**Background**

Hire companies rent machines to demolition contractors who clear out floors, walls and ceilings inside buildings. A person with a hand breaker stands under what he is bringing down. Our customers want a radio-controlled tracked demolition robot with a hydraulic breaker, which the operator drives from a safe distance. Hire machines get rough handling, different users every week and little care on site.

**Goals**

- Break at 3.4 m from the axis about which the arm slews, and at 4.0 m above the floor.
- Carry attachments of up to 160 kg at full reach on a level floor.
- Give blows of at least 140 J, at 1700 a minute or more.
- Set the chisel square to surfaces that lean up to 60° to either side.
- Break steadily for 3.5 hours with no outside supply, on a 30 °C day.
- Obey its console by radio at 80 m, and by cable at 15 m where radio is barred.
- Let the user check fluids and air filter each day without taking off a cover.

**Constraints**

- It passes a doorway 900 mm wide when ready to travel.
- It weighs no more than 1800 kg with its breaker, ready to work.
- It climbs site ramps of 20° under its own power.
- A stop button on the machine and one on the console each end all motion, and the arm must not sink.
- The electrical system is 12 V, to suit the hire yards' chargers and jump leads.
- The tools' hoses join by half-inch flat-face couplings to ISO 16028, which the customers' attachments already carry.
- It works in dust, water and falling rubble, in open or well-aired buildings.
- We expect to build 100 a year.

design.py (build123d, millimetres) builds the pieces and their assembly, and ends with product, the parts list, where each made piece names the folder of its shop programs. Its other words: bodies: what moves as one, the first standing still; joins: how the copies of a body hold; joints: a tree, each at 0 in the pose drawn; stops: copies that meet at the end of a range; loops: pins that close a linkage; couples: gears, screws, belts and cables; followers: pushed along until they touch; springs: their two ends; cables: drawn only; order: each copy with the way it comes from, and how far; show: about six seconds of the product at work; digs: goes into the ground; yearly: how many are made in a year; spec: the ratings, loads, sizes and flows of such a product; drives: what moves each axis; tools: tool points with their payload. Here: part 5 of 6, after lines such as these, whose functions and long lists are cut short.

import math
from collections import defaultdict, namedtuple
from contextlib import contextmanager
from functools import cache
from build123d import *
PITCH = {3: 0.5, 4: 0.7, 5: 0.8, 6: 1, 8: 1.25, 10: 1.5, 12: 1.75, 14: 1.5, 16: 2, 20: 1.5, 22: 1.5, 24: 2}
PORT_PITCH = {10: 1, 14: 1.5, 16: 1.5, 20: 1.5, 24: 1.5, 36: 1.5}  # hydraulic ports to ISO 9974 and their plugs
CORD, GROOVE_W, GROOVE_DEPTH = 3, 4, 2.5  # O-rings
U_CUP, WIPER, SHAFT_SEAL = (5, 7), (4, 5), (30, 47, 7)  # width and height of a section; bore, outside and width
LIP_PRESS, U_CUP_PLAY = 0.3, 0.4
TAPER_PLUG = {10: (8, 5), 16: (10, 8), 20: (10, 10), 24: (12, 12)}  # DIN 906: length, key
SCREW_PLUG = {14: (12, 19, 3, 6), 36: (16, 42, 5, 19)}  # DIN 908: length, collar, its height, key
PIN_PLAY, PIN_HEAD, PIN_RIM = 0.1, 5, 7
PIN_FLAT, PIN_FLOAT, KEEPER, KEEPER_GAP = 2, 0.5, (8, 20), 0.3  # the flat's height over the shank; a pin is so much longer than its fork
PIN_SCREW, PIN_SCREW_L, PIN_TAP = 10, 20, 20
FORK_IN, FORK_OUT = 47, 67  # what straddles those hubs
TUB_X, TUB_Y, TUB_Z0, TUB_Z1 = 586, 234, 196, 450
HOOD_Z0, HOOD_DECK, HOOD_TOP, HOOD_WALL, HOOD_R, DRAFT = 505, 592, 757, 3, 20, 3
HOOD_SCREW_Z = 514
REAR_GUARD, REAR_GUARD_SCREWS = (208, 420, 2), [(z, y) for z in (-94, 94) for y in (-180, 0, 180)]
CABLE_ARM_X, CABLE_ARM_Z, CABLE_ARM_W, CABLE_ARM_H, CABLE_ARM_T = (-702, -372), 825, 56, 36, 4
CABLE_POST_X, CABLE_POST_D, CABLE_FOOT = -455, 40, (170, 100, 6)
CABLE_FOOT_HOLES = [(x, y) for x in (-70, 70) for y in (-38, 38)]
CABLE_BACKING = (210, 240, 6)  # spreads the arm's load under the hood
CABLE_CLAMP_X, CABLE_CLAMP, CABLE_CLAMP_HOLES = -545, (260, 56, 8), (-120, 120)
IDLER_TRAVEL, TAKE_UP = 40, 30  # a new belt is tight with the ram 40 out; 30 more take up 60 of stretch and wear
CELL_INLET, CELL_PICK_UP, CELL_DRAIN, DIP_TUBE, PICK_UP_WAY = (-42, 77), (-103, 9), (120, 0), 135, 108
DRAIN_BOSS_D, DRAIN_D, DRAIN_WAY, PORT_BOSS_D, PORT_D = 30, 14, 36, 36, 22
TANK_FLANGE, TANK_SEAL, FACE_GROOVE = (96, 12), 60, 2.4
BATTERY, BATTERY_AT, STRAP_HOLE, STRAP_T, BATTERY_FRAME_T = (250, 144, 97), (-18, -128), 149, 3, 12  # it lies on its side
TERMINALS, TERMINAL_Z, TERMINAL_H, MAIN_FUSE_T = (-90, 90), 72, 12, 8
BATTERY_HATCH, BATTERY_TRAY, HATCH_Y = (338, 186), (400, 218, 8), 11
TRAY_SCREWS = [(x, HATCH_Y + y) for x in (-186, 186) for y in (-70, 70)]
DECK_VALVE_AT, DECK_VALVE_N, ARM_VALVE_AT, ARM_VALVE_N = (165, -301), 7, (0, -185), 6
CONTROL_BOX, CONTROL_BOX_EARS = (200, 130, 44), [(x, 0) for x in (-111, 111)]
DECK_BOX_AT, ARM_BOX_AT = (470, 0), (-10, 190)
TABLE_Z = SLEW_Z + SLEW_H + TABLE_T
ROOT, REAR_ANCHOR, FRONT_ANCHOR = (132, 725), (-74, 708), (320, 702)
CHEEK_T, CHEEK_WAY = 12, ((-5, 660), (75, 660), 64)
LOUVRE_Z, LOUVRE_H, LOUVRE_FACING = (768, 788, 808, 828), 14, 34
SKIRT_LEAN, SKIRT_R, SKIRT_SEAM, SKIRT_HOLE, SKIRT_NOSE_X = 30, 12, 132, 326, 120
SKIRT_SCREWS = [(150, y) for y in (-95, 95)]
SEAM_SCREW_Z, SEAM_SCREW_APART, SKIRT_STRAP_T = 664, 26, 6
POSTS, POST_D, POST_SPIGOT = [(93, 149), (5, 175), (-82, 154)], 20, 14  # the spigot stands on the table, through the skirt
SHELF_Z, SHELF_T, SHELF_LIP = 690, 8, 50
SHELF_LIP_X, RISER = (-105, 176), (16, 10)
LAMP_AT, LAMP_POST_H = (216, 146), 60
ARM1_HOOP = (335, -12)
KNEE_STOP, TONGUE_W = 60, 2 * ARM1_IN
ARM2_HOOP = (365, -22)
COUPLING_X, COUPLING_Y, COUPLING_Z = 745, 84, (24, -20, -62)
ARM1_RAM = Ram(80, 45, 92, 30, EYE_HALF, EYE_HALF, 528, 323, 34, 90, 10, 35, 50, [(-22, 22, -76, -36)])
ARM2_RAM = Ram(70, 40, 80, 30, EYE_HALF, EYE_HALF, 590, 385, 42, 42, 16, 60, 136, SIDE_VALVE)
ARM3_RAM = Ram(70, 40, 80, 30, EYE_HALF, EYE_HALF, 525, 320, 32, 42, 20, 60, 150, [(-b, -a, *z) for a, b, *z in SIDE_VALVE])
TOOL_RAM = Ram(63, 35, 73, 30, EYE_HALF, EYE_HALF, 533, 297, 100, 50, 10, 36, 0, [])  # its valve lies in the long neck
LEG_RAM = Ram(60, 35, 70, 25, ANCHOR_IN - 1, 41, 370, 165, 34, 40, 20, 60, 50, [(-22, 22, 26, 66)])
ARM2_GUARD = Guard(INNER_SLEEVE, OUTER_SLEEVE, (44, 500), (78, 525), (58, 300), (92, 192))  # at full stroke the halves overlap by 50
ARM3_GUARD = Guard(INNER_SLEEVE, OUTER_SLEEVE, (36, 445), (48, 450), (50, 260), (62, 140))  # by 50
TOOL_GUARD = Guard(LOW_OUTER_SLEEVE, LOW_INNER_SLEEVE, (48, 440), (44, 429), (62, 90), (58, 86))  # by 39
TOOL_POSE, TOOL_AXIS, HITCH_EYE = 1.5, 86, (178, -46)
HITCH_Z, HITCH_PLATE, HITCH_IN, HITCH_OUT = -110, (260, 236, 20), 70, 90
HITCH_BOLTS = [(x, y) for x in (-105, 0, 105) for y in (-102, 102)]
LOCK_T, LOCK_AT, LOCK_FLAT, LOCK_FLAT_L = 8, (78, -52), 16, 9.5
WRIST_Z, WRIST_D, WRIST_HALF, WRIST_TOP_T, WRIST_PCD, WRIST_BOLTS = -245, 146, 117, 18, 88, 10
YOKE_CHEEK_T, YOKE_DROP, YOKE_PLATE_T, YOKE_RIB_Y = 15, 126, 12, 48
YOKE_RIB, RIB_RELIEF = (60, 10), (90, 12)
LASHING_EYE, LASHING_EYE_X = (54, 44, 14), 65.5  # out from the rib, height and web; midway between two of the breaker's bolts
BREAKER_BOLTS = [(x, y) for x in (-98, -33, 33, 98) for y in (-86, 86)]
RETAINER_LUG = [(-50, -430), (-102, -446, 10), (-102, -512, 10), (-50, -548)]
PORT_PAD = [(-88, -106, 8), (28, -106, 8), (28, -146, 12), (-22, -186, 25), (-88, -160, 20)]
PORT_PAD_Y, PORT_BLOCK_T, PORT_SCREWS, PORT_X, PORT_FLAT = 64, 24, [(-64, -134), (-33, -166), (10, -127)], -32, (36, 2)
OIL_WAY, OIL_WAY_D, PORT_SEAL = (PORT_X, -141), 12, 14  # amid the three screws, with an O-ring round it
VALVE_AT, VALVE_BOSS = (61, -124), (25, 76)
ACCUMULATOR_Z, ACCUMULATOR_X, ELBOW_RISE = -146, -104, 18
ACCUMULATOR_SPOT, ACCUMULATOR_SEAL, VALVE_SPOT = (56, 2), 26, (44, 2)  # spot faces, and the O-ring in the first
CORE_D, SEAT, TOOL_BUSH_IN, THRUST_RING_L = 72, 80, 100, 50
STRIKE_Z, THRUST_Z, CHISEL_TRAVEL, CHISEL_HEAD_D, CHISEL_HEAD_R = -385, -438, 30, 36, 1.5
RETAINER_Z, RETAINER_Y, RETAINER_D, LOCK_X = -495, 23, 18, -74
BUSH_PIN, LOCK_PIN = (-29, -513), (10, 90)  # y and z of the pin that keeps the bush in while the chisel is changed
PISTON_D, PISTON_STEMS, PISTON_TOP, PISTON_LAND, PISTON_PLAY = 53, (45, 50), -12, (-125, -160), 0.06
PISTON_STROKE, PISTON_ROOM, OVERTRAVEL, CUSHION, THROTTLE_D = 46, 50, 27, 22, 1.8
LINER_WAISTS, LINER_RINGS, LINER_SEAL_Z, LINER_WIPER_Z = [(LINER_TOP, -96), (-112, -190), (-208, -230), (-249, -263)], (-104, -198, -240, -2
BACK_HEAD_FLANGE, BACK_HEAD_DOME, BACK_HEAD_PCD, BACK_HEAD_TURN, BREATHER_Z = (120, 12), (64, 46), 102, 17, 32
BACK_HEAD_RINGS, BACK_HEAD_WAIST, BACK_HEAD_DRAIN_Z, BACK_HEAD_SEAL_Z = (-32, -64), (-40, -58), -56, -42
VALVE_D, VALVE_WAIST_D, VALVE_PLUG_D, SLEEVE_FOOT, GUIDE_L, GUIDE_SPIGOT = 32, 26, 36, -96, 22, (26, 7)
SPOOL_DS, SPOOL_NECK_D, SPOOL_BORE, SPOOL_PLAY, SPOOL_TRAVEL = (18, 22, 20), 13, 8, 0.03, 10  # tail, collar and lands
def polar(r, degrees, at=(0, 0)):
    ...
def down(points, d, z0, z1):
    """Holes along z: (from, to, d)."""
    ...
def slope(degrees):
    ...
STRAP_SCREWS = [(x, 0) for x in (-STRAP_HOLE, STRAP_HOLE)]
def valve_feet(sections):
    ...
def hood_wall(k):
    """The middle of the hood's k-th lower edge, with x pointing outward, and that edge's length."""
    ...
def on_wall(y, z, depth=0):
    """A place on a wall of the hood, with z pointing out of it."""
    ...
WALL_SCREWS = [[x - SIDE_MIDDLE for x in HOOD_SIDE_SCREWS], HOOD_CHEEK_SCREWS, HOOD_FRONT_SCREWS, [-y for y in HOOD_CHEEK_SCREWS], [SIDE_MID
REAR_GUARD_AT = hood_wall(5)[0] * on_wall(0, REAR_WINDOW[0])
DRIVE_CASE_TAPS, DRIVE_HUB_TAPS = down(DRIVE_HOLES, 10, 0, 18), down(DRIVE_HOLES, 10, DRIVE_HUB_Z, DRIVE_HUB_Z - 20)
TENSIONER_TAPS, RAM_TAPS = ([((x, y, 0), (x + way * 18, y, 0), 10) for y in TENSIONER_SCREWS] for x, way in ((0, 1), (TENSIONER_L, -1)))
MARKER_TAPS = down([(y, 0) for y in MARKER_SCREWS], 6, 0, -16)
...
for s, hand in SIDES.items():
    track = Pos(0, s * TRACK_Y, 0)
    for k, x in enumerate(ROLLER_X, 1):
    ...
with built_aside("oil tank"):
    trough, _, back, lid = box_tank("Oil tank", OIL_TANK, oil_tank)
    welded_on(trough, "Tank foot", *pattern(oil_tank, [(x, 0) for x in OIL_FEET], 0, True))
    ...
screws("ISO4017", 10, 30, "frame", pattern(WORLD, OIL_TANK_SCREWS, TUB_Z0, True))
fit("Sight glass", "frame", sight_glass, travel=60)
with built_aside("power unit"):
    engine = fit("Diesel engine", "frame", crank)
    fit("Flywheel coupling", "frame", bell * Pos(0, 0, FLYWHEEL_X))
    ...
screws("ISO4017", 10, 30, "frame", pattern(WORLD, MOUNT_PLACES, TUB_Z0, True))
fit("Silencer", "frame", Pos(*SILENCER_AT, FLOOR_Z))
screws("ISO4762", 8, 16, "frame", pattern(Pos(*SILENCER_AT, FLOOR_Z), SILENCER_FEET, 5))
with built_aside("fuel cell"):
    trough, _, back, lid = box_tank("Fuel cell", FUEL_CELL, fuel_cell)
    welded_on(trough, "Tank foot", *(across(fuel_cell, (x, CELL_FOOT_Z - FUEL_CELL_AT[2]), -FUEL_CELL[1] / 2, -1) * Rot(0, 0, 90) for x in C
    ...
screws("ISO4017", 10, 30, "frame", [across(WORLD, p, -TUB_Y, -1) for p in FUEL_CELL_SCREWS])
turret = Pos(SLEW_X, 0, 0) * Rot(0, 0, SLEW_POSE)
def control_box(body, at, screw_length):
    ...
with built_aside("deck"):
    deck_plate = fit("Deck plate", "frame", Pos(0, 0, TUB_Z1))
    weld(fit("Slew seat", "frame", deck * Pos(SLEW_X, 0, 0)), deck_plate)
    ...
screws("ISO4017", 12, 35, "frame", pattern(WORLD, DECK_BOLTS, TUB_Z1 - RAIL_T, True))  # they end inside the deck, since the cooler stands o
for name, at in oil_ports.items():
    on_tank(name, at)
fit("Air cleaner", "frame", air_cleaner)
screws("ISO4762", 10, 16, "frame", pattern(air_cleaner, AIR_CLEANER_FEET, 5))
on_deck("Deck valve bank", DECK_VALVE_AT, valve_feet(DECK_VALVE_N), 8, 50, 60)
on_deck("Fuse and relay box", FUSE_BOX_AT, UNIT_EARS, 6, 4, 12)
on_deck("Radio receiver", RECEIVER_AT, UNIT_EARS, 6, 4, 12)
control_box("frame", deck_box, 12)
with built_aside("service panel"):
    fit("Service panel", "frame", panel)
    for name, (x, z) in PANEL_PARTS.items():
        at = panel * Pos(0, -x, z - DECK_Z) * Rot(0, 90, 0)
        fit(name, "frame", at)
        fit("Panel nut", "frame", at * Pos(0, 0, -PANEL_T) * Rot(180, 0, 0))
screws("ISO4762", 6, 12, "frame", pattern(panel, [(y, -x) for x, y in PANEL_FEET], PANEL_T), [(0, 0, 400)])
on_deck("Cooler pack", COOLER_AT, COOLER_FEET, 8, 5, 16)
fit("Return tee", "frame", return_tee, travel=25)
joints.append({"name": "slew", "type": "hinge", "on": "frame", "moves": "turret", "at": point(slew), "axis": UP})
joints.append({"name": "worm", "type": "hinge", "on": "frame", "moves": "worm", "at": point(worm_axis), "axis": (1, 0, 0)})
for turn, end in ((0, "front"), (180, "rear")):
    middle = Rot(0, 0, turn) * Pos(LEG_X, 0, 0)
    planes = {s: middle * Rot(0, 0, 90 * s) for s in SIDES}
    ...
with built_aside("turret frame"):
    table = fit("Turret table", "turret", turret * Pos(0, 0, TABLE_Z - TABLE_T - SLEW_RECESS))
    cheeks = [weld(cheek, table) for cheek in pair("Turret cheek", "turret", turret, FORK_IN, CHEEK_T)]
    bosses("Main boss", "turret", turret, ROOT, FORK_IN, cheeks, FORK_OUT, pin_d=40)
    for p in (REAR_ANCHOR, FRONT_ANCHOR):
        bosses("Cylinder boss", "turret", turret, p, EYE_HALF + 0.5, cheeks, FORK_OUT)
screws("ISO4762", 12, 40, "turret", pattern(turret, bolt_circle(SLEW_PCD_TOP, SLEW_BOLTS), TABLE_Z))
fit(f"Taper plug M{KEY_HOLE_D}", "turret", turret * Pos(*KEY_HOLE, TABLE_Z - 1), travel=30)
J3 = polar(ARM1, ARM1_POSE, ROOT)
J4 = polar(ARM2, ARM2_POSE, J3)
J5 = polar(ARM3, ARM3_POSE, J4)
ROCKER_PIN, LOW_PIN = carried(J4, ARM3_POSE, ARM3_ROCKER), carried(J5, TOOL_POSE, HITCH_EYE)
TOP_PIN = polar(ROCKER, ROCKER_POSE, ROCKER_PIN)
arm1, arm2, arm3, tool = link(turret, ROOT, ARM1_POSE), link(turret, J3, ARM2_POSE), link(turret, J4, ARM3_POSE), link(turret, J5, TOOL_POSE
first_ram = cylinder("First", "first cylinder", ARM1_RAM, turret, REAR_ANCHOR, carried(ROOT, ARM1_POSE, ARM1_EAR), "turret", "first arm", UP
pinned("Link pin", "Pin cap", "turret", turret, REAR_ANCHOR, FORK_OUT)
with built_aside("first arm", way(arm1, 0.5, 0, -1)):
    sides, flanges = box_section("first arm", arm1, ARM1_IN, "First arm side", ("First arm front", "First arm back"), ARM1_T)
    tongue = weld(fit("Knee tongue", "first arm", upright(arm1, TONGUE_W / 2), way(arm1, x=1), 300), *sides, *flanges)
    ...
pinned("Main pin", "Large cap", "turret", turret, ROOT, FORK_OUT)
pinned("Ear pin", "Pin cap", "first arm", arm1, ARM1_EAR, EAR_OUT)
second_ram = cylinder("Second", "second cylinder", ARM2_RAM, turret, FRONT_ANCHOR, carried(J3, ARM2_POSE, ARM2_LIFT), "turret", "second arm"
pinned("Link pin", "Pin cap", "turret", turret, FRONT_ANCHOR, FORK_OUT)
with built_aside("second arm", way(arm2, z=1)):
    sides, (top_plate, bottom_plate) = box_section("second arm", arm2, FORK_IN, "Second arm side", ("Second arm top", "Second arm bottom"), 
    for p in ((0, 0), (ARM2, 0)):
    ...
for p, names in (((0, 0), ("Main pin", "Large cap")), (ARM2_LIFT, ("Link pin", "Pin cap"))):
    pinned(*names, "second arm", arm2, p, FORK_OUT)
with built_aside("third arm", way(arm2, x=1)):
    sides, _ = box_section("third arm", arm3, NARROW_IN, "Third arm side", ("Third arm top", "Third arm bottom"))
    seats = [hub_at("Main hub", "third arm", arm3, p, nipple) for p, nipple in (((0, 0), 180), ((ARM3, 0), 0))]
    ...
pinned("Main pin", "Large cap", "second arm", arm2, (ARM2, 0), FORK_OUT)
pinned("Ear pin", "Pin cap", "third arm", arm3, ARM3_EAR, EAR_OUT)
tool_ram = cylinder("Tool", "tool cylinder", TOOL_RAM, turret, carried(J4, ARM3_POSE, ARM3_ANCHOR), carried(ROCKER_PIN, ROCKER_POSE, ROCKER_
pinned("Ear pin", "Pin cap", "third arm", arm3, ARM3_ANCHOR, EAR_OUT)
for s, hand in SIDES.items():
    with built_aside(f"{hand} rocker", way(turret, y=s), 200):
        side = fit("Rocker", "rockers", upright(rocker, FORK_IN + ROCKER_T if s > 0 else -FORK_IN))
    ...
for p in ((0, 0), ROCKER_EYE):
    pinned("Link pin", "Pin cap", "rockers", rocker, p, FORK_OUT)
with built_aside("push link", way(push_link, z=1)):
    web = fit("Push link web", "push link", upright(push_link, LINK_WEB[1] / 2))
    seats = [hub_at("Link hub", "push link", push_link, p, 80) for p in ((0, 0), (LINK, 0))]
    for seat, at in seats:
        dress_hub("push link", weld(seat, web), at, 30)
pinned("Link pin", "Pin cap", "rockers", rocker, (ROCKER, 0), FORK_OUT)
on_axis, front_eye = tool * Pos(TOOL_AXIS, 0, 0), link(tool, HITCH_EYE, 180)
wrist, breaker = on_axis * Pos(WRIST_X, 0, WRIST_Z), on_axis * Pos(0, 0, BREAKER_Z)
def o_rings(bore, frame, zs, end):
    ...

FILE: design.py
with built_aside("attachment", way(tool, z=-1), 300):
    with built_aside("hitch"):
        sole = fit("Hitch plate", "hitch", on_axis * Pos(0, 0, HITCH_Z - HITCH_PLATE[2]))
        cheeks = [weld(cheek, sole) for cheek in pair("Hitch cheek", "hitch", tool, HITCH_IN, CHEEK_T)]
        bosses("Hitch rear boss", "hitch", tool, (0, 0), FORK_IN, cheeks)
        bosses("Hitch front boss", "hitch", front_eye, (0, 0), FORK_IN, cheeks, HITCH_OUT, -1, name="Gold pin keeper")
    actuator = [copy_of("Wrist housing", "hitch", wrist), copy_of("Wrist shaft", "breaker", wrist)]
    put(actuator, way(tool, z=-1))
    screws("ISO4017", 12, 55, "hitch", pattern(on_axis, HITCH_BOLTS, HITCH_Z))
    nuts(12, "hitch", pattern(on_axis, HITCH_BOLTS, HITCH_Z - HITCH_PLATE[2] - WRIST_TOP_T, True))
    with built_aside("breaker on its yoke", way(tool, z=-1)):
        with built_aside("breaker"):
            housing = fit("Breaker body", "breaker", breaker)
            fit("Thrust ring", "breaker", breaker, way(tool, z=-1))
            fit("Tool bush", "breaker", breaker, way(tool, z=-1))
            fit("Chisel", "chisel", breaker, way(tool, z=-1))
            fit("Tool retainer", "breaker", breaker * Pos(RETAINER_LUG[1][0] + RETAINER_SUNK, RETAINER_Y, RETAINER_Z) * Rot(0, 90, 0), way(tool, x=-1))
            for at in (across(breaker, (LOCK_X, RETAINER_Z), -LOCK_PIN[1] / 2, 1), breaker * Pos(-LOCK_PIN[1] / 2, *BUSH_PIN) * Rot(0, 90, 0)):
                joins.append([fit("Lock pin", "breaker", at), housing, "press"])
            for hole in WAY_DRILLS:
                screwed_in(f"Taper plug M{hole.thread}", breaker, hole, 2)
            with built_aside("liner with its seals", way(tool, z=1), 400):
                liner = fit("Breaker liner", "breaker", breaker)
                o_rings(SEAT - 2 * GROOVE_DEPTH, breaker, LINER_RINGS, -1)
                fit(f"U-cup {PISTON_STEMS[1]}", "breaker", breaker * Pos(0, 0, LINER_SEAL_Z - U_CUP[1] - U_CUP_PLAY), way(tool, z=-1), 60)
                fit("Wiper", "breaker", breaker * Pos(0, 0, LINER_WIPER_Z - WIPER[1]), way(tool, z=-1), 60)
            piston = fit("Breaker piston", "piston", breaker, travel=500)
            with built_aside("back head with its seals", way(tool, z=1), 200):
                fit("Back head", "breaker", breaker)
                o_rings(SEAT - 2 * GROOVE_DEPTH, breaker, BACK_HEAD_RINGS, -1)
                fit(f"U-cup {PISTON_STEMS[0]}", "breaker", breaker * Pos(0, 0, BACK_HEAD_SEAL_Z - U_CUP_PLAY) * Rot(180, 0, 0), way(tool, z=-1), 60)
                screwed_in("Breather", breaker, BREATHER_PORT)
            screws("ISO4762", 10, 30, "breaker", pattern(breaker, BACK_HEAD_SCREWS, BACK_HEAD_FLANGE[1]))
            valve = across(breaker, VALVE_AT, VALVE_Y, 1)
            with built_aside("valve", way(valve, z=1), 200):
                valve_sleeve = fit("Valve sleeve", "breaker", valve)
                spool = fit("Valve spool", "spool", valve, travel=150)
                spool_guide = fit("Spool guide", "breaker", valve, travel=60)
            screwed_in(f"Screw plug M{VALVE_PLUG_D}", breaker, VALVE_THREAD)
            fit(f"O-ring {ACCUMULATOR_SEAL}", "breaker", breaker * Pos(ACCUMULATOR_FACE_X + FACE_GROOVE / 2, 0, ACCUMULATOR_Z) * Rot(0, -90, 0), travel=100)
            screwed_in("Accumulator", breaker, ACCUMULATOR_BORE)
            screwed_in("Grease nipple", breaker, NOSE_NIPPLE)
            for s, hand in SIDES.items():
                at = upright(breaker, PORT_PAD_Y + PORT_BLOCK_T if s > 0 else -PORT_PAD_Y)
                fit(f"O-ring {PORT_SEAL}", "breaker", across(breaker, OIL_WAY, s * (PORT_PAD_Y - FACE_GROOVE / 2), s), travel=100)
                with built_aside(f"{hand} port block", way(tool, y=s), 100):
                    fit(f"{hand.title()} port block", "breaker", at)
                    screwed_in("Port elbow", at, HOSE_PORT)
                screws("ISO7380", 8, 35, "breaker", [across(breaker, p, s * (PORT_PAD_Y + PORT_BLOCK_T), s) for p in PORT_SCREWS])
        with built_aside("wrist yoke", way(tool, z=1)):
            sole = fit("Breaker plate", "breaker", breaker)
            cheeks = [weld(fit("Wrist cheek", "breaker", wrist * Pos(x, 0, 0) * FACING_X, way(tool, z=1)), sole) for x in (YOKE_HALF, -YOKE_HALF - YOKE_CHEEK_T)]
            for s, rib in zip(SIDES, pair("Wrist rib", "breaker", breaker * Pos(0, 0, YOKE_PLATE_T), YOKE_RIB_Y, YOKE_RIB[1])):
                weld(rib, sole, *cheeks)
                root = breaker * Pos(LASHING_EYE_X, s * (YOKE_RIB_Y + YOKE_RIB[1]), YOKE_PLATE_T) * Rot(0, 0, 180 * (s < 0))
                weld(fit("Lashing eye", "breaker", root * Pos(-YOKE_CHEEK_T / 2, 0, 0) * FACING_X, way(tool, y=s)), rib, sole)
        screws("ISO4017", 12, 45, "breaker", pattern(breaker, BREAKER_BOLTS, YOKE_PLATE_T))
    for turn, cheek in zip((0, 180), cheeks):
        face = wrist * Rot(0, 0, turn) * FACING_X
        fit("Wrist shim", "breaker", face * Pos(0, 0, WRIST_HALF), way(tool, y=1), 200)
        joins.append([fit("Centring bush", "breaker", face * Pos(0, 0, YOKE_HALF + YOKE_CHEEK_T), travel=60), cheek, "press"])
        screws("ISO7380", 10, 35, "breaker", pattern(face, WRIST_HOLES, YOKE_HALF + YOKE_CHEEK_T))
pinned("Hitch link pin", "Pin cap", "hitch", front_eye, (0, 0), HITCH_OUT, -1)
fit("Hitch pin", "hitch", across(tool, (0, 0), HITCH_OUT, -1), way(tool, y=1), 220)
fit("Lock spacer", "hitch", across(tool, LOCK_AT, -HITCH_IN - CHEEK_T, -1), travel=60)
fit("Hitch lock", "hitch", upright(tool, -HITCH_OUT), travel=60)
screws("ISO4017", 10, 30, "hitch", [across(tool, LOCK_AT, -HITCH_OUT - LOCK_T, -1)])
fit("Large cap", "hitch", across(tool, (0, 0), -HITCH_OUT - LOCK_T - PIN_FLOAT, -1), travel=60)
screws("ISO7380", PIN_SCREW, PIN_SCREW_L, "hitch", [across(tool, (0, 0), -HITCH_OUT - LOCK_T - PIN_FLOAT - PIN_HEAD, -1)])

# ---- The turret's skirt, shelves, valves and controller, then its covers
fit("Skirt nose", "turret", turret, way(turret, x=1), 300)
screws("ISO7380", 6, 12, "turret", washers("turret", pattern(turret, SKIRT_SCREWS, TABLE_Z + HOOD_WALL), [(0, 0, 400)]), [(0, 0, 400)])
for s, hand in SIDES.items():
    fit(f"{hand.title()} skirt", "turret", turret, UP, 400)
    fit("Skirt strap", "turret", turret * on_seam(s, 0) * Pos(0, 0, -HOOD_WALL - SKIRT_STRAP_T - 0.55), way(turret * on_seam(s, 0), z=-1), 20)
    screws("ISO7380", 6, 12, "turret", washers("turret", [turret * on_seam(s, k) for k in (1, -1)]))
    posts = [(x, s * y) for x, y in POSTS]
    put([copy_of("Shelf post", "turret", at) for at in pattern(turret, posts, TABLE_Z)], UP, 200)
    top, lamp = turret * Pos(0, 0, SHELF_Z + SHELF_T), (LAMP_AT[0], s * LAMP_AT[1])
    with built_aside(f"{hand} shelf", UP, 400):
        fit(f"{hand.title()} shelf", "turret", turret * Pos(0, 0, SHELF_Z))
        fit("Lamp post", "turret", top * Pos(*lamp))
        fit("Work lamp", "turret", top * Pos(*lamp, LAMP_POST_H) * Rot(0, 0, s * LOUVRE_FACING))
        screws("ISO4762", 8, 80, "turret", pattern(top, [lamp], -SHELF_T, True))
    screws("ISO4762", 8, 100, "turret", pattern(top, posts))
arm_valve, arm_box = top * Pos(*ARM_VALVE_AT, RISER[1]), top * Pos(*ARM_BOX_AT, RISER[1])
put([copy_of("Riser", "turret", at) for at in pattern(arm_valve, valve_feet(ARM_VALVE_N), -RISER[1]) + pattern(arm_box, CONTROL_BOX_EARS, -RISER[1])], UP, 200)
fit("Arm valve bank", "turret", arm_valve, way(turret, 0, -1, 2), 400)
screws("ISO4762", 8, 70, "turret", pattern(arm_valve, valve_feet(ARM_VALVE_N), 50))
control_box("turret", arm_box, 20)
for s, hand in SIDES.items():
    put([copy_of(f"{hand.title()} turret cover", "turret", turret)], path=[[20 * v for v in way(turret, 0.25, s)], (0, 0, 450)])
    screws("ISO7380", 6, 12, "turret", washers("turret", [turret * at for at in cover_screws(s)]))

# ---- Last, and so first to come off again: the battery from below, deck cover and hood
tray = Pos(*BATTERY_AT, TUB_Z0)
with built_aside("battery on its tray", (0, 0, -1), 120):
    floor = fit("Battery tray", "frame", tray * Pos(0, 0, -BATTERY_TRAY[2]))
    weld(fit("Battery frame", "frame", tray), floor)
    fit("Battery", "frame", tray)
    fit("Battery strap", "frame", tray * Pos(0, 0, BATTERY_FRAME_T))
    screws("ISO4762", 8, 12, "frame", pattern(tray, STRAP_SCREWS, BATTERY_FRAME_T + STRAP_T))
    plus, minus = (across(tray, (x, TERMINAL_Z), TERMINAL_Y, 1) for x in TERMINALS)
    fuse = fit("Main fuse", "frame", plus)
    screws("ISO4762", 6, 16, "frame", [plus * Pos(0, 0, MAIN_FUSE_T)])
    joins.append([fit("Terminal boot", "frame", plus, travel=40), fuse, "snap"])
    screws("ISO4762", 6, 8, "frame", [minus])
screws("ISO4017", 10, 20, "frame", pattern(tray, TRAY_SCREWS, -BATTERY_TRAY[2], True))
put([copy_of("Deck cover", "frame", WORLD)], path=[(680, 0, 0), (0, 1200, 0)])
with built_aside("hood", path=[(-17, 0, 24), (0, 14, 0), (-600 * slope(SKIRT_LEAN - 1), 0, 600)]):
    fit("Hood", "frame", WORLD)
    fit("Rear guard", "frame", REAR_GUARD_AT)
    screws("ISO7380", 6, 16, "frame", pattern(REAR_GUARD_AT, REAR_GUARD_SCREWS, REAR_GUARD[2]))
    from_below = [[40 * v for v in way(REAR_GUARD_AT, z=-1)], (0, 0, -300)]
    nuts(6, "frame", washers("frame", pattern(REAR_GUARD_AT, REAR_GUARD_SCREWS, -HOOD_WALL, True), from_below), path=from_below)
    foot, clamp = Pos(CABLE_POST_X, 0, HOOD_TOP), Pos(CABLE_CLAMP_X, 0, CABLE_ARM_Z)
    with built_aside("cable arm"):
        base = fit("Cable arm foot", "frame", foot)
        post = weld(fit("Cable arm post", "frame", foot * Pos(0, 0, CABLE_FOOT[2])), base)
        weld(fit("Cable arm", "frame", Pos(0, 0, CABLE_ARM_Z)), post)
        fit("Cable clamp", "frame", clamp)
        screws("ISO7380", 6, 20, "frame", pattern(clamp, [(x, 0) for x in CABLE_CLAMP_HOLES], CABLE_CLAMP[2]))
        nuts(6, "frame", pattern(clamp, [(x, 0) for x in CABLE_CLAMP_HOLES], -CABLE_ARM_T, True), path=[(0, 0, -CABLE_ARM_H), (0, 150, 0)])
    fit("Cable arm backing", "frame", foot * Pos(0, 0, -HOOD_WALL - CABLE_BACKING[2]), (0, 0, -1))
    screws("ISO7380", 6, 16, "frame", pattern(foot, CABLE_FOOT_HOLES, CABLE_FOOT[2]))
screws("ISO7380", 6, 12, "frame", washers("frame", [hood_wall(k)[0] * on_wall(y, HOOD_SCREW_Z) for k, row in enumerate(WALL_SCREWS) for y in row]))

# The cylinders' strokes end the ranges, and the knee's stop ends the second arm's rise. The second cylinder spans
# the first two joints, so the first arm has its whole range only with the second raised.
hinge("first arm", "turret", "first arm", turret, ROOT, range=[-96, 8], after={"second arm": 42})
hinge("second arm", "first arm", "second arm", turret, J3, range=[-40, KNEE_STOP], after={"first arm": 8})
stops.append({"joint": "second arm", "at": KNEE_STOP, "between": [stop_block, tongue]})
hinge("third arm", "second arm", "third arm", turret, J4, range=[-26, 72])
hinge("tool tilt", "third arm", "hitch", turret, J5, range=[-48, 102])
hinge("rockers", "third arm", "rockers", turret, ROCKER_PIN)
hinge("push link", "rockers", "push link", turret, TOP_PIN)
loops.append({"between": ["push link", "hitch"], "at": point(tool, HITCH_EYE[0], 0, HITCH_EYE[1]), "axis": way(tool, y=-1)})
joints.append({"name": "wrist", "type": "hinge", "on": "hitch", "moves": "breaker", "at": point(wrist), "axis": way(tool, x=1), "range": [-75, 75]})
joints.append({"name": "blow", "type": "slide", "on": "breaker", "moves": "piston", "at": point(breaker, z=PISTON_LAND[0]), "axis": way(tool, z=1), "range": [-OVERTRAVEL, PISTON_ROOM]})
joints.append({"name": "spool", "type": "slide", "on": "breaker", "moves": "spool", "at": point(valve), "axis": way(valve, z=-1), "range": [0, SPOOL_TRAVEL], "holds_by": "load"})
stops += [{"joint": "spool", "at": at, "between": [spool, end]} for at, end in ((0, spool_guide), (SPOOL_TRAVEL, valve_sleeve))]
joints.append({"name": "chisel", "type": "slide", "on": "breaker", "moves": "chisel", "at": point(breaker, z=RETAINER_Z), "axis": way(tool, z=1), "range": [0, CHISEL_TRAVEL], "holds_by": "load"})
# Each cylinder is rated pulling, its weaker way, on its mean lever
drive("first arm", first_ram, 11500, 20)
drive("second arm", second_ram, 10500, 25, **{"with": "first arm"})
drive("third arm", third_ram, 9000, 30)
drive("tool tilt", tool_ram, 4300, 45)
drive("wrist", actuator, 900, 30)
drive("blow", [liner, piston], 4600, 7600, brake=False)  # 12.5 MPa on 616 - 243 mm2; its valve section gives 14 at most


# ================================================================ Hoses and loom

HOSE, WRAPPED, LOOM, LIVE = "black rubber", "#8b929b plastic", "black plastic", "red plastic"


def run(d, finish, *stretches):
    """A hose or cable through stretches of (body, frame, points)."""
    stops = [(body, point(frame, *p)) for body, frame, points in stretches for p in points]
    steps = [(Vector(b) - Vector(a)).normalized() for (_, a), (_, b) in zip(stops, stops[1:])]
    ways = [[round(v, 3) for v in (a + b).normalized()] for a, b in zip([steps[0], *steps], [*steps, steps[-1]])]
    cables.append({"d": d, "finish": finish, "through": [[*stop, along] for stop, along in zip(stops, ways)]})


def under_hood(d, finish, points):
    run(d, finish, ("frame", WORLD, points))


def in_turret(d, finish, points):
    run(d, finish, ("turret", turret, points))


def barrel_of(kind, points):
    return f"{kind.lower()} cylinder barrel", places[f"{kind} cylinder barrel"][0], points


def to_leg(k, side, points):
    """A twin hose to the k-th leg; it passes over the anchor to the holding valve, and bows as the leg folds."""
    barrel = f"{LEGS[k]} cylinder barrel", places["Leg cylinder barrel"][k], [(x, side * 12, z) for x, z in ((10, 50), (LEG_RAM.valve_x, 52))]
    run(14, HOSE, ("frame", WORLD, points), barrel)


def up_the_arm(k, side, feed):
    """The k-th hose of a side: from its valve through both hoops to its coupling, or to the third cylinder.

    It slides in the hoops: the opening knee draws up to 75 from its loop in the turret, which has 230 to spare.
    """
    d, on_first, at_knee, on_second = ARM_HOSES[k]
    first = [(x, side * y, on_first + z) for x, y, z in ((230, 60, 0), (ARM1_HOOP[0], 60, 0), (500, 68, -8))]
    second = [(115, side * 76, at_knee), (245, side * 78, at_knee + 16), (ARM2_HOOP[0], side * 82, on_second)]
    if k < len(COUPLING_Z):
        ends = [("second arm", arm2, [(COUPLING_X - x, side * COUPLING_Y, COUPLING_Z[k]) for x in (150, 66)])]
    else:
        ends = [("second arm", arm2, [(480, side * 80, -58)]), barrel_of("Third", [(100, -side * 62, -52), (ARM3_RAM.valve_x, -side * 32, -40)])]
    run(d, HOSE, ("turret", turret, feed), ("first arm", arm1, first), ("second arm", arm2, second), *ends)


def outlet(k, side):
    return "second arm", arm2, [(COUPLING_X + x, side * COUPLING_Y, COUPLING_Z[k]) for x in (200, 225)]


LEGS = [f"{end} leg" for end in ("front left", "front right", "rear right", "rear left")]
ARM_HOSES = [(20, 18, 16, 4), (14, -4, -4, -16), (13, -21, -20, -33), (14, -38, -36, -50)]  # breaker, tool cylinder, wrist, third cylinder
ELBOW_END = [polar(r, 180 - ELBOW_RISE, (PORT_X, PORT_TOP + 20)) for r in (90, 52)]
ELBOW_Y = PORT_PAD_Y + PORT_BLOCK_T / 2

# The breaker's hoses in their spiral wrap: pressure on the right, through the guide in the yoke's plate, and return on the left
run(
    26, WRAPPED, outlet(0, -1),
    ("second arm", turret, [(470, -90, 1918), (550, -102, 1924), (639, -110, 1870), (695, -115, 1760)]),
    ("third arm", turret, [(690, -120, 1595), (645, -120, 1460), (545, -120, 1310), (502, -118, 1190), (548, -115, 1100), (645, -112, 1080), (781, -105, 1136), (933, -95, 1255)]),
    ("breaker", turret, [(1070, -86, 1312), (1142, -81, 1293), (1205, -77, 1241)]),
    ("breaker", breaker, [(x, -ELBOW_Y, z) for x, z in ELBOW_END]),
)
run(
    26, WRAPPED, outlet(0, 1),
    ("second arm", turret, [(475, 96, 1925), (580, 106, 1940), (710, 112, 1880)]),
    ("third arm", turret, [(820, 116, 1750), (848, 120, 1615), (838, 120, 1486), (779, 120, 1359), (746, 118, 1235), (793, 115, 1136), (885, 110, 1102), (992, 100, 1143)]),
    ("breaker", turret, [(1096, 88, 1212), (1190, 80, 1228)]),
    ("breaker", breaker, [(x, ELBOW_Y, z) for x, z in ELBOW_END]),
)
# The wrist's hoses are strapped to the breaker's for a way; they are over 1240 long, and their ends come 1130 apart at most
run(
    13, HOSE, outlet(2, -1),
    ("second arm", turret, [(520, -104, 1874), (578, -128, 1904), (640, -134, 1850), (672, -134, 1720)]),
    ("third arm", turret, [(664, -138, 1580), (690, -128, 1480), (780, -115, 1452), (900, -96, 1490), (1033, -74, 1542)]),
    ("hitch", turret, [(1119, -55, 1566), (1182, -39, 1534)]),
    ("hitch", wrist, [(8 - WRIST_HALF + 2, -30, 80)]),
)
run(
    13, HOSE, outlet(2, 1),
    ("second arm", turret, [(520, 122, 1890), (565, 138, 1975), (640, 140, 1996), (700, 138, 1900)]),
    ("third arm", turret, [(785, 136, 1750), (815, 130, 1610), (865, 112, 1520), (985, 80, 1486)]),
    ("hitch", turret, [(1120, 45, 1498)]),
    ("hitch", wrist, [(8 - WRIST_HALF + 2, 30, 80)]),
)
# The tool cylinder's hoses loop under the third arm's ear
for s, loop in ((-1, [(573, 1756), (617, 1731), (674, 1749), (724, 1836)]), (1, [(571, 1754), (605, 1698), (668, 1684), (718, 1724), (748, 1810)])):
    run(
        14, HOSE, outlet(1, s),
        ("second arm", turret, [(489, s * 82, 1867), (535, s * 80, 1851)]),
        ("third arm", turret, [(x, s * 76, z) for x, z in loop] + [(785, s * 60, 1888)]),
        barrel_of("Tool", [(290, s * 45, -54), (340, s * 27, -35)]),
    )
run(7, HOSE, ("breaker", breaker, [(-150, -50, 6), (-132, -66, -22), (-90, -94, -44), (-20, -96, -52), (10, -84, -80), (18, -ELBOW_Y, PORT_PAD[0][1])]))

# In the turret; the arm's hoses loop round its root pin, which leaves them slack for the whole swing
up_the_arm(0, -1, [(-19, -169, 796), (18, -159, 846), (84, -139, 874), (159, -117, 838), (169, -100, 768), (123, -89, 719), (57, -83, 724), (2, -75, 796)])
up_the_arm(1, -1, [(19, -169, 796), (45, -159, 843), (88, -140, 864), (157, -110, 828), (170, -96, 761), (125, -92, 723), (70, -88, 739), (37, -79, 809)])
up_the_arm(2, -1, [(-57, -169, 796), (-19, -161, 846), (57, -139, 871), (143, -111, 827), (153, -96, 765), (112, -92, 729), (56, -89, 740), (14, -80, 796)])
up_the_arm(3, -1, [(57, -169, 796), (81, -155, 842), (111, -137, 856), (168, -105, 836), (180, -96, 760), (132, -94, 721), (77, -90, 739), (51, -78, 816)])
up_the_arm(0, 1, [(-19, -201, 796), (-2, -160, 844), (19, -125, 854), (43, -92, 837), (60, -75, 797), (54, -83, 701), (48, -64, 664), (47, -28, 640), (49, 24, 640), (57, 62, 660), (79, 88, 697), (93, 94, 757), (75, 85, 805), (16, 67, 847)])
up_the_arm(1, 1, [(19, -201, 796), (28, -171, 845), (43, -135, 858), (60, -100, 839), (74, -82, 773), (73, -84, 701), (72, -63, 661), (71, -24, 641), (71, 23, 640), (79, 61, 655), (101, 90, 694), (114, 95, 760), (85, 88, 812), (32, 73, 852)])
up_the_arm(2, 1, [(-57, -201, 796), (-44, -181, 840), (-13, -141, 865), (30, -99, 833), (51, -90, 771), (53, -88, 733), (51, -67, 688), (50, -24, 669), (52, 22, 669), (61, 62, 683), (83, 91, 725), (83, 95, 758), (57, 89, 798), (13, 74, 841)])
up_the_arm(3, 1, [(57, -201, 796), (60, -170, 851), (64, -129, 864), (68, -91, 842), (71, -77, 778), (74, -85, 723), (76, -71, 685), (75, -27, 659), (75, 23, 664), (82, 62, 679), (108, 90, 714), (123, 95, 764), (99, 87, 819), (48, 74, 860)])
run(16, HOSE, ("turret", turret, [(-95, -201, 796), (-103, -190, 826), (-136, -160, 849), (-174, -114, 835), (-188, -72, 792), (-182, -44, 765)]), barrel_of("First", [(85, 22, -58)]))  # first cylinder, twin hose
# The second cylinder's twin hose loops round the barrel's pin, so that the barrel's swing only opens and closes the loop
run(16, HOSE, ("turret", turret, [(95, -169, 796), (118, -157, 821), (179, -126, 820), (214, -95, 766), (218, -87, 703), (257, -84, 672), (293, -82, 694)]), barrel_of("Second", [(62, 82, -14), (104, 66, -20), (ARM2_RAM.valve_x, 63, -20)]))
in_turret(20, HOSE, [(0, -23, 662), (-17, -63, 673), (-35, -80, 683), (-102, -105, 715), (-141, -157, 735)])  # pressure: union to arm valves
in_turret(20, HOSE, [(140, -157, 735), (126, -103, 710), (79, -57, 662), (20, -9, 662)])  # return: arm valves to union
in_turret(8, HOSE, [(-149, -185, 735), (-178, -136, 718), (-182, -73, 689), (-148, -23, 661), (-84, -3, 652), (-23, 0, 660)])  # load signal: arm valves to union
in_turret(9, LOOM, [(-7, 21, 664), (-13, 56, 674), (-19, 66, 684), (-40, 82, 718), (-55, 124, 737), (-55, 154, 737)])  # turret board: supply and CAN from the slip ring
in_turret(8, LOOM, [(57, -113, 746), (55, -90, 709), (59, -56, 684), (78, -16, 671), (84, 27, 654), (58, 60, 664), (36, 74, 720), (35, 101, 737), (35, 130, 737), (35, 154, 737)])  # turret board to the 12 coils of the arm valves
in_turret(5, LOOM, [(35, 154, 737), (35, 115, 737), (75, 102, 742), (140, 112, 775), (200, 137, 800)])  # left work lamp
in_turret(5, LOOM, [(95, -113, 746), (124, -99, 763), (163, -108, 783), (200, -137, 800)])  # right work lamp

# Under the hood; motors and legs have twin hoses
under_hood(32, HOSE, [(146, 30, 288), (82, 20, 311), (19, 10, 335)])  # suction: strainer to pump
under_hood(30, "grey steel", [(-313, 125, 555), (-265, 134, 506), (-214, 142, 461), (-152, 147, 416), (-85, 150, 381)])  # exhaust, lagged and 20 clear of every hose and lead: manifold to silencer
under_hood(30, HOSE, [(-476, -206, 686), (-476, -165, 680), (-476, -125, 660)])  # air: cleaner to manifold
under_hood(26, HOSE, [(-490, 55, 704), (-522, 105, 714), (-552, 160, 724), (-560, 214, 726)])  # coolant: head to radiator
under_hood(26, HOSE, [(-560, 214, 512), (-556, 175, 516), (-535, 132, 528), (-509, 95, 545)])  # coolant: radiator to block
under_hood(20, HOSE, [(19, 0, 400), (50, 0, 405), (80, 0, 410)])  # pressure: pump to union
under_hood(20, HOSE, [(-92, -20, 431), (-82, -43, 475), (-66, -96, 508), (-42, -158, 508), (-16, -216, 504), (12, -273, 506)])  # pressure: pump to deck valves

under_hood(20, HOSE, [(95, 35, 420), (24, 70, 413), (-43, 103, 420), (-94, 126, 459), (-135, 134, 500), (-190, 146, 524), (-234, 186, 520), (-242, 238, 516)])  # return: union to the cooler's tee
under_hood(20, HOSE, [(-266, 270, 562), (-195, 276, 564), (-115, 281, 567), (-36, 286, 569), (42, 288, 568), (120, 287, 563), (199, 282, 554), (275, 265, 542), (346, 233, 524), (409, 189, 502)])  # return: cooler to filter
under_hood(20, HOSE, [(333, -295, 500), (360, -235, 501), (373, -166, 505), (377, -92, 510), (377, -16, 514), (368, 60, 520), (348, 140, 536), (326, 222, 560), (270, 276, 574), (200, 308, 572), (120, 312, 570), (42, 312, 570), (-36, 310, 568), (-100, 290, 540), (-160, 272, 520), (-212, 268, 516)])  # return: deck valves to the cooler's tee
under_hood(16, HOSE, [(51, -276, 553), (21, -235, 535), (-43, -189, 520), (-127, -191, 490), (-213, -185, 463), (-266, -177, 410), (-313, -165, 348), (-354, -155, 281), (-375, -176, 225)])  # right travel motor
under_hood(16, HOSE, [(89, -276, 553), (44, -217, 535), (-8, -166, 497), (-64, -107, 491), (-113, -42, 478), (-126, 37, 441), (-146, 88, 394), (-177, 152, 354), (-237, 166, 299), (-308, 152, 251), (-375, 176, 225)])  # left travel motor
under_hood(14, HOSE, [(127, -276, 553), (74, -222, 563), (17, -171, 569), (-38, -118, 571), (-82, -55, 569), (-113, 15, 562), (-134, 89, 550), (-150, 163, 534)])  # slew motor
to_leg(2, 1, [(165, -276, 553), (105, -226, 545), (33, -185, 535), (-53, -172, 525), (-127, -159, 503), (-205, -153, 475), (-282, -163, 452), (-364, -163, 448), (-445, -152, 447), (-517, -129, 442), (-599, -85, 434), (-652, -104, 425), (-670, -167, 416), (-670, -232, 423)])  # rear right leg
to_leg(3, -1, [(203, -276, 553), (152, -235, 539), (81, -198, 512), (17, -157, 497), (-36, -109, 489), (-97, -58, 468), (-104, 32, 478), (-160, 69, 492), (-238, 89, 487), (-299, 106, 477), (-381, 116, 466), (-454, 123, 440), (-513, 119, 433), (-602, 86, 432), (-655, 108, 423), (-668, 165, 416), (-672, 232, 418)])  # rear left leg
to_leg(1, -1, [(241, -276, 553), (287, -236, 546), (365, -221, 521), (458, -207, 492), (522, -163, 481), (564, -138, 479), (596, -99, 473), (635, -78, 454), (658, -89, 430), (663, -140, 412), (670, -232, 424)])  # front right leg
to_leg(0, 1, [(279, -276, 553), (335, -195, 556), (385, -70, 552), (439, 56, 546), (503, 133, 503), (559, 128, 480), (604, 101, 471), (634, 89, 453), (658, 96, 426), (663, 140, 412), (670, 232, 424)])  # front left leg
under_hood(10, HOSE, [(19, -38, 375), (48, -43, 369), (86, -40, 358), (136, -36, 353)])  # case drain: pump
under_hood(10, HOSE, [(105, -10, 385), (96, -14, 368), (108, -20, 354), (136, -20, 353)])  # case drain: union, for the slew motor and the turret
under_hood(10, HOSE, [(-360, -176, 250), (-337, -163, 278), (-307, -159, 326), (-281, -157, 380), (-246, -138, 448), (-196, -96, 484), (-142, -65, 477), (-76, -41, 442), (14, -29, 434), (60, -28, 391), (99, -29, 353), (136, -36, 337)])  # case drain: right travel motor
under_hood(10, HOSE, [(-360, 176, 250), (-325, 141, 276), (-260, 146, 304), (-176, 144, 336), (-148, 77, 371), (-80, 56, 360), (3, 58, 362), (62, 13, 370), (97, -17, 341), (136, -20, 337)])  # case drain: left travel motor
under_hood(8, HOSE, [(8, -273, 482), (-8, -197, 495), (-38, -131, 516), (-61, -58, 490), (-80, 0, 444)])  # load signal: deck valves to pump
under_hood(8, HOSE, [(85, -22, 432), (45, -10, 436), (9, 0, 427)])  # load signal: union to pump
under_hood(6, HOSE, [(-34, 44, 390), (-63, 74, 422), (-90, 95, 455), (-109, 112, 491), (-142, 149, 553), (-201, 235, 592), (-242, 295, 599), (-257, 313, 598), (-307, 317, 588)])  # gauge line
under_hood(26, HOSE, [(-177, -171, 470), (-177, -171, 419)])  # fuel: tank to cell
under_hood(8, HOSE, [(-102, -120, 490), (-112, -122, 530), (-165, -140, 560), (-240, -165, 578), (-300, -172, 610), (-315, -171, 654)])  # the cell's vent, into the tank's top
under_hood(8, HOSE, [(-126, -132, 471), (-160, -135, 490), (-215, -149, 545), (-275, -160, 570), (-341, -158, 600)])  # fuel: pick-up to the filter on the engine
under_hood(8, HOSE, [(-276, -70, 640), (-245, -82, 610), (-205, -98, 545), (-160, -106, 490), (-126, -108, 471)])  # fuel: leak-off back to the cell
# The battery's leads lie in loops under the pump, which let the tray come down 120
under_hood(10, LIVE, [(-94, -36, 268), (-88, 5, 266), (-45, 22, 256), (-15, 45, 244), (-50, 68, 238), (-120, 62, 238), (-170, 93, 246), (-199, 154, 283), (-206, 198, 353), (-224, 198, 425), (-265, 165, 446), (-294, 128, 437)])  # battery plus to starter
under_hood(10, LOOM, [(72, -38, 268), (93, -1, 256), (123, 31, 239), (117, 51, 231), (50, 70, 224), (-120, 69, 223), (-165, 87, 224), (-178, 149, 241), (-182, 191, 310), (-186, 192, 420), (-188, 189, 466), (-192, 213, 489), (-200, 282, 506), (-203, 317, 549)])  # battery minus to isolator
under_hood(10, LOOM, [(-203, 328, 539), (-211, 294, 507), (-222, 239, 490), (-230, 190, 478), (-239, 169, 443), (-240, 128, 420)])  # isolator to engine
under_hood(10, LIVE, [(-307, 328, 539), (-283, 330, 506), (-251, 300, 491), (-250, 229, 489), (-259, 189, 476), (-280, 168, 458), (-304, 135, 437)])  # jump post to starter
under_hood(8, LIVE, [(-394, 128, 437), (-434, 135, 503), (-497, 120, 552), (-556, 68, 580), (-567, -17, 600), (-535, -100, 615), (-464, -128, 596)])  # starter to alternator
under_hood(8, LIVE, [(-70, -36, 268), (-57, -11, 265), (-10, 3, 259), (22, 31, 274), (9, 59, 298), (-40, 64, 330), (-84, 65, 380), (-104, 67, 440), (-97, 101, 483), (-91, 152, 480), (-71, 254, 483), (-50, 305, 495)])  # main fuse to fuse box
under_hood(8, LOOM, [(-50, 296, 515), (-87, 264, 499), (-107, 220, 486), (-103, 165, 490), (-104, 118, 482), (-140, 103, 437), (-176, 110, 410)])  # earth from the fuse box to the engine
under_hood(6, LOOM, [(-50, 335, 520), (-125, 317, 544), (-205, 299, 574), (-255, 317, 588)])  # stop button, two channels
under_hood(6, LOOM, [(-50, 320, 520), (-118, 314, 553), (-170, 305, 578), (-203, 317, 588)])  # key switch
under_hood(9, LOOM, [(-50, 345, 500), (-111, 301, 543), (-167, 246, 560), (-240, 201, 582), (-310, 168, 586), (-379, 160, 596), (-422, 174, 610)])  # fan
under_hood(7, LOOM, [(-50, 315, 485), (-92, 256, 480), (-132, 195, 485), (-169, 133, 505), (-202, 66, 521), (-230, -8, 525), (-248, -76, 552), (-270, -106, 550), (-303, -105, 548)])  # starter solenoid, stop solenoid and glow plugs
under_hood(7, LOOM, [(70, 345, 505), (113, 345, 503), (155, 345, 500)])  # receiver: supply, stop output and CAN
under_hood(9, LOOM, [(-50, 330, 488), (-65, 289, 500), (-56, 235, 482), (-57, 175, 482), (-74, 123, 473), (-63, 92, 431), (-17, 65, 395), (38, 45, 376), (90, 20, 371), (130, 0, 385)])  # slip ring: supply and CAN
under_hood(5, LOOM, [(70, 300, 500), (148, 273, 499), (228, 250, 498), (310, 232, 495), (400, 225, 488), (490, 190, 480), (560, 150, 476), (596, 120, 462), (625, 62, 450), (668, 28, 405), (714, 0, 345)])  # front lamp
under_hood(5, LOOM, [(-50, 345, 515), (-109, 292, 501), (-170, 242, 487), (-234, 197, 474), (-300, 150, 465), (-382, 146, 455), (-460, 126, 449), (-536, 99, 432), (-604, 65, 425), (-666, 28, 404), (-714, 0, 345)])  # rear lamp
under_hood(9, LOOM, [(70, 312, 515), (143, 282, 513), (220, 273, 514), (283, 250, 512), (298, 213, 505), (292, 96, 494), (382, 45, 499), (410, 45, 499), (434, 45, 499)])  # deck board: supply, CAN, senders and the lead that holds the safety relay
under_hood(8, LOOM, [(279, -229, 508), (306, -195, 506), (331, -141, 503), (336, -76, 482), (388, -47, 498), (410, -45, 499), (434, -45, 499)])  # deck board to the 15 coils of the deck valves, and on to the throttle
under_hood(5, LOOM, [(51, -229, 508), (-16, -218, 479), (-93, -191, 481), (-181, -151, 515), (-246, -126, 525)])  # throttle
under_hood(5, LOOM, [(-75, -120, 479), (-78, -112, 520), (-130, -80, 552), (-205, -30, 562), (-273, 20, 560)])  # fuel sender, into the engine's loom
under_hood(5, LOOM, [(-273, 30, 560), (-243, 94, 562), (-215, 162, 563), (-184, 231, 558), (-128, 293, 540), (-50, 308, 525)])  # senders on the engine, by way of the fuse box to the deck board
under_hood(5, LOOM, [(-456, -222, 686), (-435, -200, 684), (-422, -145, 682), (-425, -85, 678)])  # air cleaner's switch, into the engine's loom
under_hood(5, LOOM, [(-266, 245, 545), (-225, 250, 545), (-175, 256, 542), (-110, 272, 535), (-50, 296, 526)])  # oil temperature and coolant level, by way of the fuse box
under_hood(5, LOOM, [(378, 158, 495), (340, 190, 486), (300, 235, 484), (228, 258, 486), (148, 276, 486), (70, 300, 488)])  # return filter's switch, by way of the fuse box
under_hood(6, LOOM, [(-255, 317, 549), (-232, 306, 549), (-185, 302, 553), (-120, 338, 532), (-50, 350, 525)])  # console's socket, by way of the fuse box to the receiver


# ================================================================ Materials, finishes and bought units

S355, S235, C45, ALLOY = "structural steel S355", "mild steel S235", "steel C45", "alloy steel 42CrMo4"
YELLOW, LEMON, BLACK, GREY, GOLD, ZINC = "#f6b40e paint", "#f8d414 paint", "#1c1d1f paint", "#2c2e33 paint", "#cdb870 paint", "zinc steel"
MADE = [
    (S355, BLACK, "Belly plate, Battery tray, Battery frame, Left tub side, Right tub side, Tub end, Deck rail, Deck plate, Slew seat, Drive plate, Beam bulkhead, Beam rib, Track skid, Slideway, Idler fork, Idler yoke, Bracket back, Bracket face, Bracket floor, Bracket spacer, Leg hub, Guard hub, Anchor boss, Pump plate, Tank foot, Black pin keeper, Wrist cheek, Wrist rib, Breaker plate"),
    (S235, BLACK, "Right rim, Right corner rim, Front rim, Left corner rim, Left rim, Rear rim, Grille, Cable arm backing, Battery strap, Heat shield, Service panel, Left shelf, Right shelf"),
    (S235, BLACK, "Spring lug, Tank flange, Drain boss, Port boss, Oil tank trough, Oil tank front, Oil tank back, Oil tank lid, Fuel tank trough, Fuel tank side, Fuel tank inner side, Fuel tank lid, Fuel cell trough, Fuel cell front, Fuel cell back, Fuel cell lid, Second barrel guard, Second rod guard, Third barrel guard, Third rod guard"),
    (S235, GREY, "Left beam half, Right beam half, Tool barrel guard, Tool rod guard, Cable clamp"),
    (S355, YELLOW, "Turret table, Turret cheek, First arm side, First arm front, First arm back, Second arm side, Second arm top, Second arm bottom, Third arm side, Third arm top, Third arm bottom, Rocker, Push link web, Foot pad, Foot lug, Main boss, Link boss, Cylinder boss, Ear boss, Leg boss, Foot boss, Main hub, Link hub, Knee tongue, Stop block, Pin keeper"),
    (S235, YELLOW, "Left leg half, Right leg half, Leg belly, Leg guard back, Leg guard side, Guard lug, Hose hoop, Arm fin, Coupling bracket, Shield post, Coupling shield, Cable arm foot, Cable arm post, Cable arm, Rear guard"),
    (S355, "#8d97a3 paint", "Lashing eye"),
    (S355, GOLD, "Hitch plate, Hitch cheek, Hitch rear boss, Hitch front boss, Hitch lock, Lock spacer, Gold pin keeper"),
    (S235, ZINC, "Large cap, Pin cap, Small cap, Skirt strap, Shelf post, Lamp post, Riser, Wrist shim"),
    (ALLOY, "chrome", "Main pin, Hitch pin, Hitch link pin, Link pin, Ear pin, Anchor pin, Guard pin, Idler axle"),
    (ALLOY, YELLOW, "Leg pin, Foot pin"),
    (ALLOY, "blackened steel", "Roller axle, Chisel, Tool retainer, Centring bush"),
    (ALLOY, "steel", "Breaker liner, Back head, Valve sleeve, Spool guide, Tool bush, Thrust ring"),
    (S355, LEMON, "Left port block, Right port block"),
    ("case-hardening steel 16MnCr5", "steel", "Breaker piston, Valve spool"),
    (C45, BLACK, "Sprocket, Idler, Track roller"),
    ("phosphor bronze", "bronze", "Large bush, Small bush, Wheel bush"),
    ("stainless steel 304", "steel", "Guard spring"),
    ("ductile iron", LEMON, "Breaker body"),
    ("PC", YELLOW, "Hood, Deck cover, Left turret cover, Right turret cover, Left skirt, Right skirt, Skirt nose"),
    ("FR4", "green plastic", "Valve driver board"),
]
pieces = {name: {"folder": name.lower().replace(" ", "_"), "material": material, "finish": finish} for material, finish, names in MADE for name in names.split(", ")}
for name, like in (("Black pin keeper", "Pin keeper"), ("Gold pin keeper", "Pin keeper"), ("Anchor boss", "Foot boss")):
    pieces[name]["folder"] = pieces[like]["folder"]


def bought(name, sold_as, finish, kg, taps=(), studs=(), material="steel", pitch=PITCH):
    threads = [{"male": male, "d": d, "pitch": pitch[d], "from": list(a), "to": list(b)} for male, rows in ((False, taps), (True, studs)) for a, b, d in rows]
    pieces[name] = {"bought": sold_as, "material": material, "finish": finish, "grams": round(kg * 1000, 1), **({"threads": threads} if threads else {})}


def stud(d, length):
    return down([(0, 0)], d, -length, 0)


# An arm cylinder that another one drives back gives way through its own valves, into the return; a leg's valve must not give way
for kind, ram, guard, tube_kg, rod_kg in (("First", ARM1_RAM, None, 10, 7), ("Second", ARM2_RAM, ARM2_GUARD, 9.5, 7), ("Third", ARM3_RAM, ARM3_GUARD, 8.5, 6), ("Tool", TOOL_RAM, TOOL_GUARD, 6, 4.5), ("Leg", LEG_RAM, None, 5.5, 3.5)):
    valve = "load-holding valve," if ram is LEG_RAM else "over-centre load-holding valves that relieve both sides at"
    sold_as = f"hydraulic cylinder {ram.bore}/{ram.rod} x {ram.stroke}, closed {ram.closed}, bushed eyes for {ram.pin} mm pins, {valve} 210 bar"
    bought(f"{kind} cylinder barrel", sold_as, BLACK, tube_kg, barrel_taps(ram, guard))
    bought(f"{kind} cylinder rod", sold_as, "chrome", rod_kg, rod_taps(ram, guard))
TRAVEL_DRIVE = "two-speed hydraulic travel motor with planetary gearbox 37:1 and parking brake, 1000 N m"
SLEW_DRIVE = "worm gearbox slew drive 61:1 with four-point ball race, 6.5 kN m"
SLEW_MOTOR = "orbital hydraulic motor 50 cm3, SAE A, 25 mm keyed shaft"
UNION = "hydraulic rotary union, 4 ports, with 6-way slip ring 20 A"
TENSIONER = f"grease track adjuster, {IDLER_TRAVEL + TAKE_UP} mm stroke, with recoil spring, 16 kN preload"
WRIST = "helical hydraulic rotary actuator, 150 deg, 1000 N m, with holding valve"
bought("Travel drive case", TRAVEL_DRIVE, BLACK, 12, DRIVE_CASE_TAPS)
bought("Travel drive hub", TRAVEL_DRIVE, "#4a3a26 paint", 11, DRIVE_HUB_TAPS)
bought("Rubber track", "rubber track belt 150 x 72 x 31, steel cords and iron cores", "black rubber", 24, material="rubber")
bought("Tensioner barrel", TENSIONER, BLACK, 6.4, TENSIONER_TAPS)
bought("Tensioner ram", TENSIONER, "chrome", 1.6, RAM_TAPS)
bought("Shaft seal", "rotary shaft seal DIN 3760 AS 30 x 47 x 7, with dust lip", "black rubber", 0.012, material="rubber NBR")
bought("Slew housing", SLEW_DRIVE, BLACK, 30, SLEW_MOTOR_TAPS)
bought("Slew wheel", SLEW_DRIVE, "steel", 28, SLEW_TOP_TAPS)
bought("Slew worm", SLEW_DRIVE, "steel", 3.3)
bought("Slew motor case", SLEW_MOTOR, BLACK, 5.5)
bought("Slew motor shaft", SLEW_MOTOR, "steel", 0.8)
bought("Union body", UNION, BLACK, 6.5)
bought("Union spindle", UNION, "steel", 6)
bought("Wrist housing", WRIST, BLACK, 26)
bought("Wrist shaft", WRIST, "#55575a paint", 13, WRIST_TAPS)
bought("Diesel engine", "three-cylinder water-cooled diesel engine 0.9 l, 18.5 kW, 12 V starter, 80 A alternator, stop solenoid, throttle solenoid 12 V 1.5 A, oil level switch, fuel filter with water trap and its switch, shielded manifold", "#51606b paint", 88, ENGINE_TAPS, material="cast iron")
bought("Engine mount", "rubber engine mount 50 x 30, M10 both ends", "black rubber", 0.16, MOUNT_TAPS, material="rubber")
bought("Flywheel coupling", "flexible flywheel coupling, splined hub for SAE A shaft", "grey steel", 2.2)
bought("Piston pump", "variable axial-piston pump 18 cm3, load sensing with a shuttle valve for two signals, power limiter, SAE A, 50 l/min, 210 bar", BLACK, 13, material="cast iron")
bought("Cooler pack", "oil cooler with cold-start bypass and radiator, in series, 26 kW, with oil temperature sender, expansion tank, level switch, duct and brushless fan 12 V 600 W", "aluminium", 15, COOLER_TAPS, material="aluminium")
for name, sold_as, kg in (("Return tee", "hydraulic swivel tee", 0.25), ("Drain manifold", "swivel manifold for four case drain hoses", 0.25), ("Sight glass", "oil level sight glass", 0.04)):
    bought(name, f"{sold_as}, M{PORT_D} x 1.5 to ISO 9974, with sealing ring", ZINC, kg, studs=stud(PORT_D, FITTING_STUD))
for d, kg in ((DRAIN_D, 0.05), (PORT_D, 0.14)):
    bought(f"Hose elbow M{d}", f"swivel hose elbow M{d} x 1.5 to ISO 9974, with sealing ring", ZINC, kg, studs=stud(d, FITTING_STUD))
bought("Air cleaner", "dry air cleaner 4 inch, with blockage switch", "black plastic", 1.1, material="PP")
bought("Silencer", "exhaust silencer with spark arrester", "grey steel", 4)
bought("Battery", "sealed AGM starter battery 12 V 34 Ah, 400 A cold, for any position", "black plastic", 9, BATTERY_TAPS, material="PP")
bought("Main fuse", "battery terminal fuse 100 A with unfused starter stud", "red plastic", 0.06, material="PA6")
bought("Terminal boot", "insulating boot for the positive post", "red plastic", 0.02, material="rubber EPDM")
bought("Return filter", "tank-top return filter 10 micron, 60 l/min, with blockage switch", "aluminium", 1, material="aluminium")
bought("Suction strainer", "flanged suction strainer G 1 1/4", ZINC, 0.6)
bought("Filler cap", "filler and breather with sieve and dipstick", ZINC, 0.25)
bought("Fuel pick-up", f"tank-top fuel pick-up with return, vent and level sender, {DIP_TUBE} mm, 8 mm spigots", ZINC, 0.5)
bought("Deck valve bank", "load-sensing proportional valve bank, 7 sections and a two-speed shift valve, main relief 210 bar, slew section limited to 140 bar, coils 12 V 1.5 A", "grey steel", 19, material="cast iron")
bought("Arm valve bank", "load-sensing proportional valve bank, 6 sections with their ports open to the return at rest, breaker section limited to 140 bar, coils 12 V 1.5 A", "grey steel", 17, material="cast iron")
bought("Control box", "die-cast enclosure 200 x 130 x 47, IP66, two glands", "aluminium", 0.5, CONTROL_BOX_TAPS, material="aluminium")
bought("Control box lid", "lid with gasket for the die-cast enclosure 200 x 130", "aluminium", 0.2, material="aluminium")
bought("Fuse and relay box", "sealed fuse box 5, 10, 15, 60 A with start, fan and two-channel safety relays 12 V 70 A", "black plastic", 0.7, material="PA6")
bought("Radio receiver", "radio remote receiver 12 V with CAN and stop output, 100 m, sold with its console and 20 m cable", "orange plastic", 0.6, material="PA6")
bought("Stop button", "emergency stop button 22 mm, 40 mm head, 2 NC", "red plastic", 0.06, studs=stud(22, 14), material="PA6")
bought("Key switch", "key start switch 22 mm, 12 V", "chrome", 0.08, studs=stud(22, 14), material="PA6")
bought("Battery isolator", "battery master switch 12 V 150 A, 22 mm mounting", "black plastic", 0.12, studs=stud(22, 14), material="PA6")
bought("Console socket", "sealed 5-pole panel socket with cap, 22 mm mounting", "black plastic", 0.04, studs=stud(22, 14), material="PA6")
bought("Jump post", "insulated jump-start stud M8 with cap, 22 mm mounting", "red plastic", 0.08, studs=stud(22, 14), material="PA6")
bought("Pressure gauge", "panel pressure gauge 0 to 250 bar", "chrome", 0.1, studs=stud(22, 14))
bought("Panel nut", "panel nut M22 x 1.5", ZINC, 0.012, down([(0, 0)], 22, 0, 6))
bought("Work lamp", "LED work lamp 12 V 18 W", "#e8ecef plastic", 0.4, LAMP_TAPS, material="aluminium")
bought("Marker lamp", "LED flood lamp 12 V 10 W", "#e8ecef plastic", 0.25, MARKER_TAPS, material="aluminium")
bought("Quick coupling", "flat-face bulkhead coupling 1/2 inch, ISO 16028", ZINC, 0.7, studs=stud(20, 8))
bought("Dust cap", "tethered dust cap for a 1/2 inch coupling", "#d81e28 plastic", 0.03, material="rubber")
bought("Grease nipple", "grease nipple M6, DIN 71412 A, straight", ZINC, 0.003, studs=stud(6, 5.5))
bought("Nipple cap", "dust cap for a grease nipple", "#d81e28 plastic", 0.0005, material="rubber")
bought("Lock pin", "spring pin ISO 8752 10 x 90", "blackened steel", 0.035)
bought("Accumulator", "hydraulic diaphragm accumulator 0.16 l, nitrogen at 80 bar, M24 x 2 stud", LEMON, 2.8, studs=stud(24, 18))
bought("Port elbow", "hydraulic elbow M16 x 1.5 to ISO 9974, with sealing ring and swivel hose end", ZINC, 0.25, studs=stud(16, 14), pitch=PORT_PITCH)
for d, (length, _) in TAPER_PLUG.items():
    bought(f"Taper plug M{d}", f"taper screw plug DIN906 M{d}x{PORT_PITCH[d]:g}, steel, with thread sealant", "blackened steel", 5.5e-6 * d * d * length, studs=stud(d, length), pitch=PORT_PITCH)
for d, (length, *_) in SCREW_PLUG.items():
    bought(f"Screw plug M{d}", f"screw plug DIN908 M{d}x{PORT_PITCH[d]:g}, steel, with captive sealing ring", ZINC, 7.5e-6 * d * d * length, studs=stud(d, length), pitch=PORT_PITCH)
bought("Breather", "sintered bronze breather M10 x 1, taper thread", "bronze", 0.012, studs=stud(10, 8), material="phosphor bronze", pitch=PORT_PITCH)
for d in PISTON_STEMS:
    bought(f"U-cup {d}", f"hydraulic rod seal {d} x {d + 2 * U_CUP[0]} x {U_CUP[1]}, polyurethane u-cup, 400 bar", "blue plastic", 0.006, material="TPU")
bought("Wiper", "hydraulic rod wiper 50 x 58 x 5, polyurethane", "blue plastic", 0.004, material="TPU")
# All screws are class 10.9 with a thread-locking patch, against the breaker's shaking
BLACK_SCREWS = [("ISO7380", 10, 35), ("ISO7380", 8, 35), ("ISO4017", 10, 30), ("ISO4017", 12, 35)]
pieces.update({name: {"bought": f"{standard} M{d}x{length}", "finish": "blackened steel" if (standard, d, length) in BLACK_SCREWS else ZINC} for name, (standard, d, length) in screw_kinds.items()})
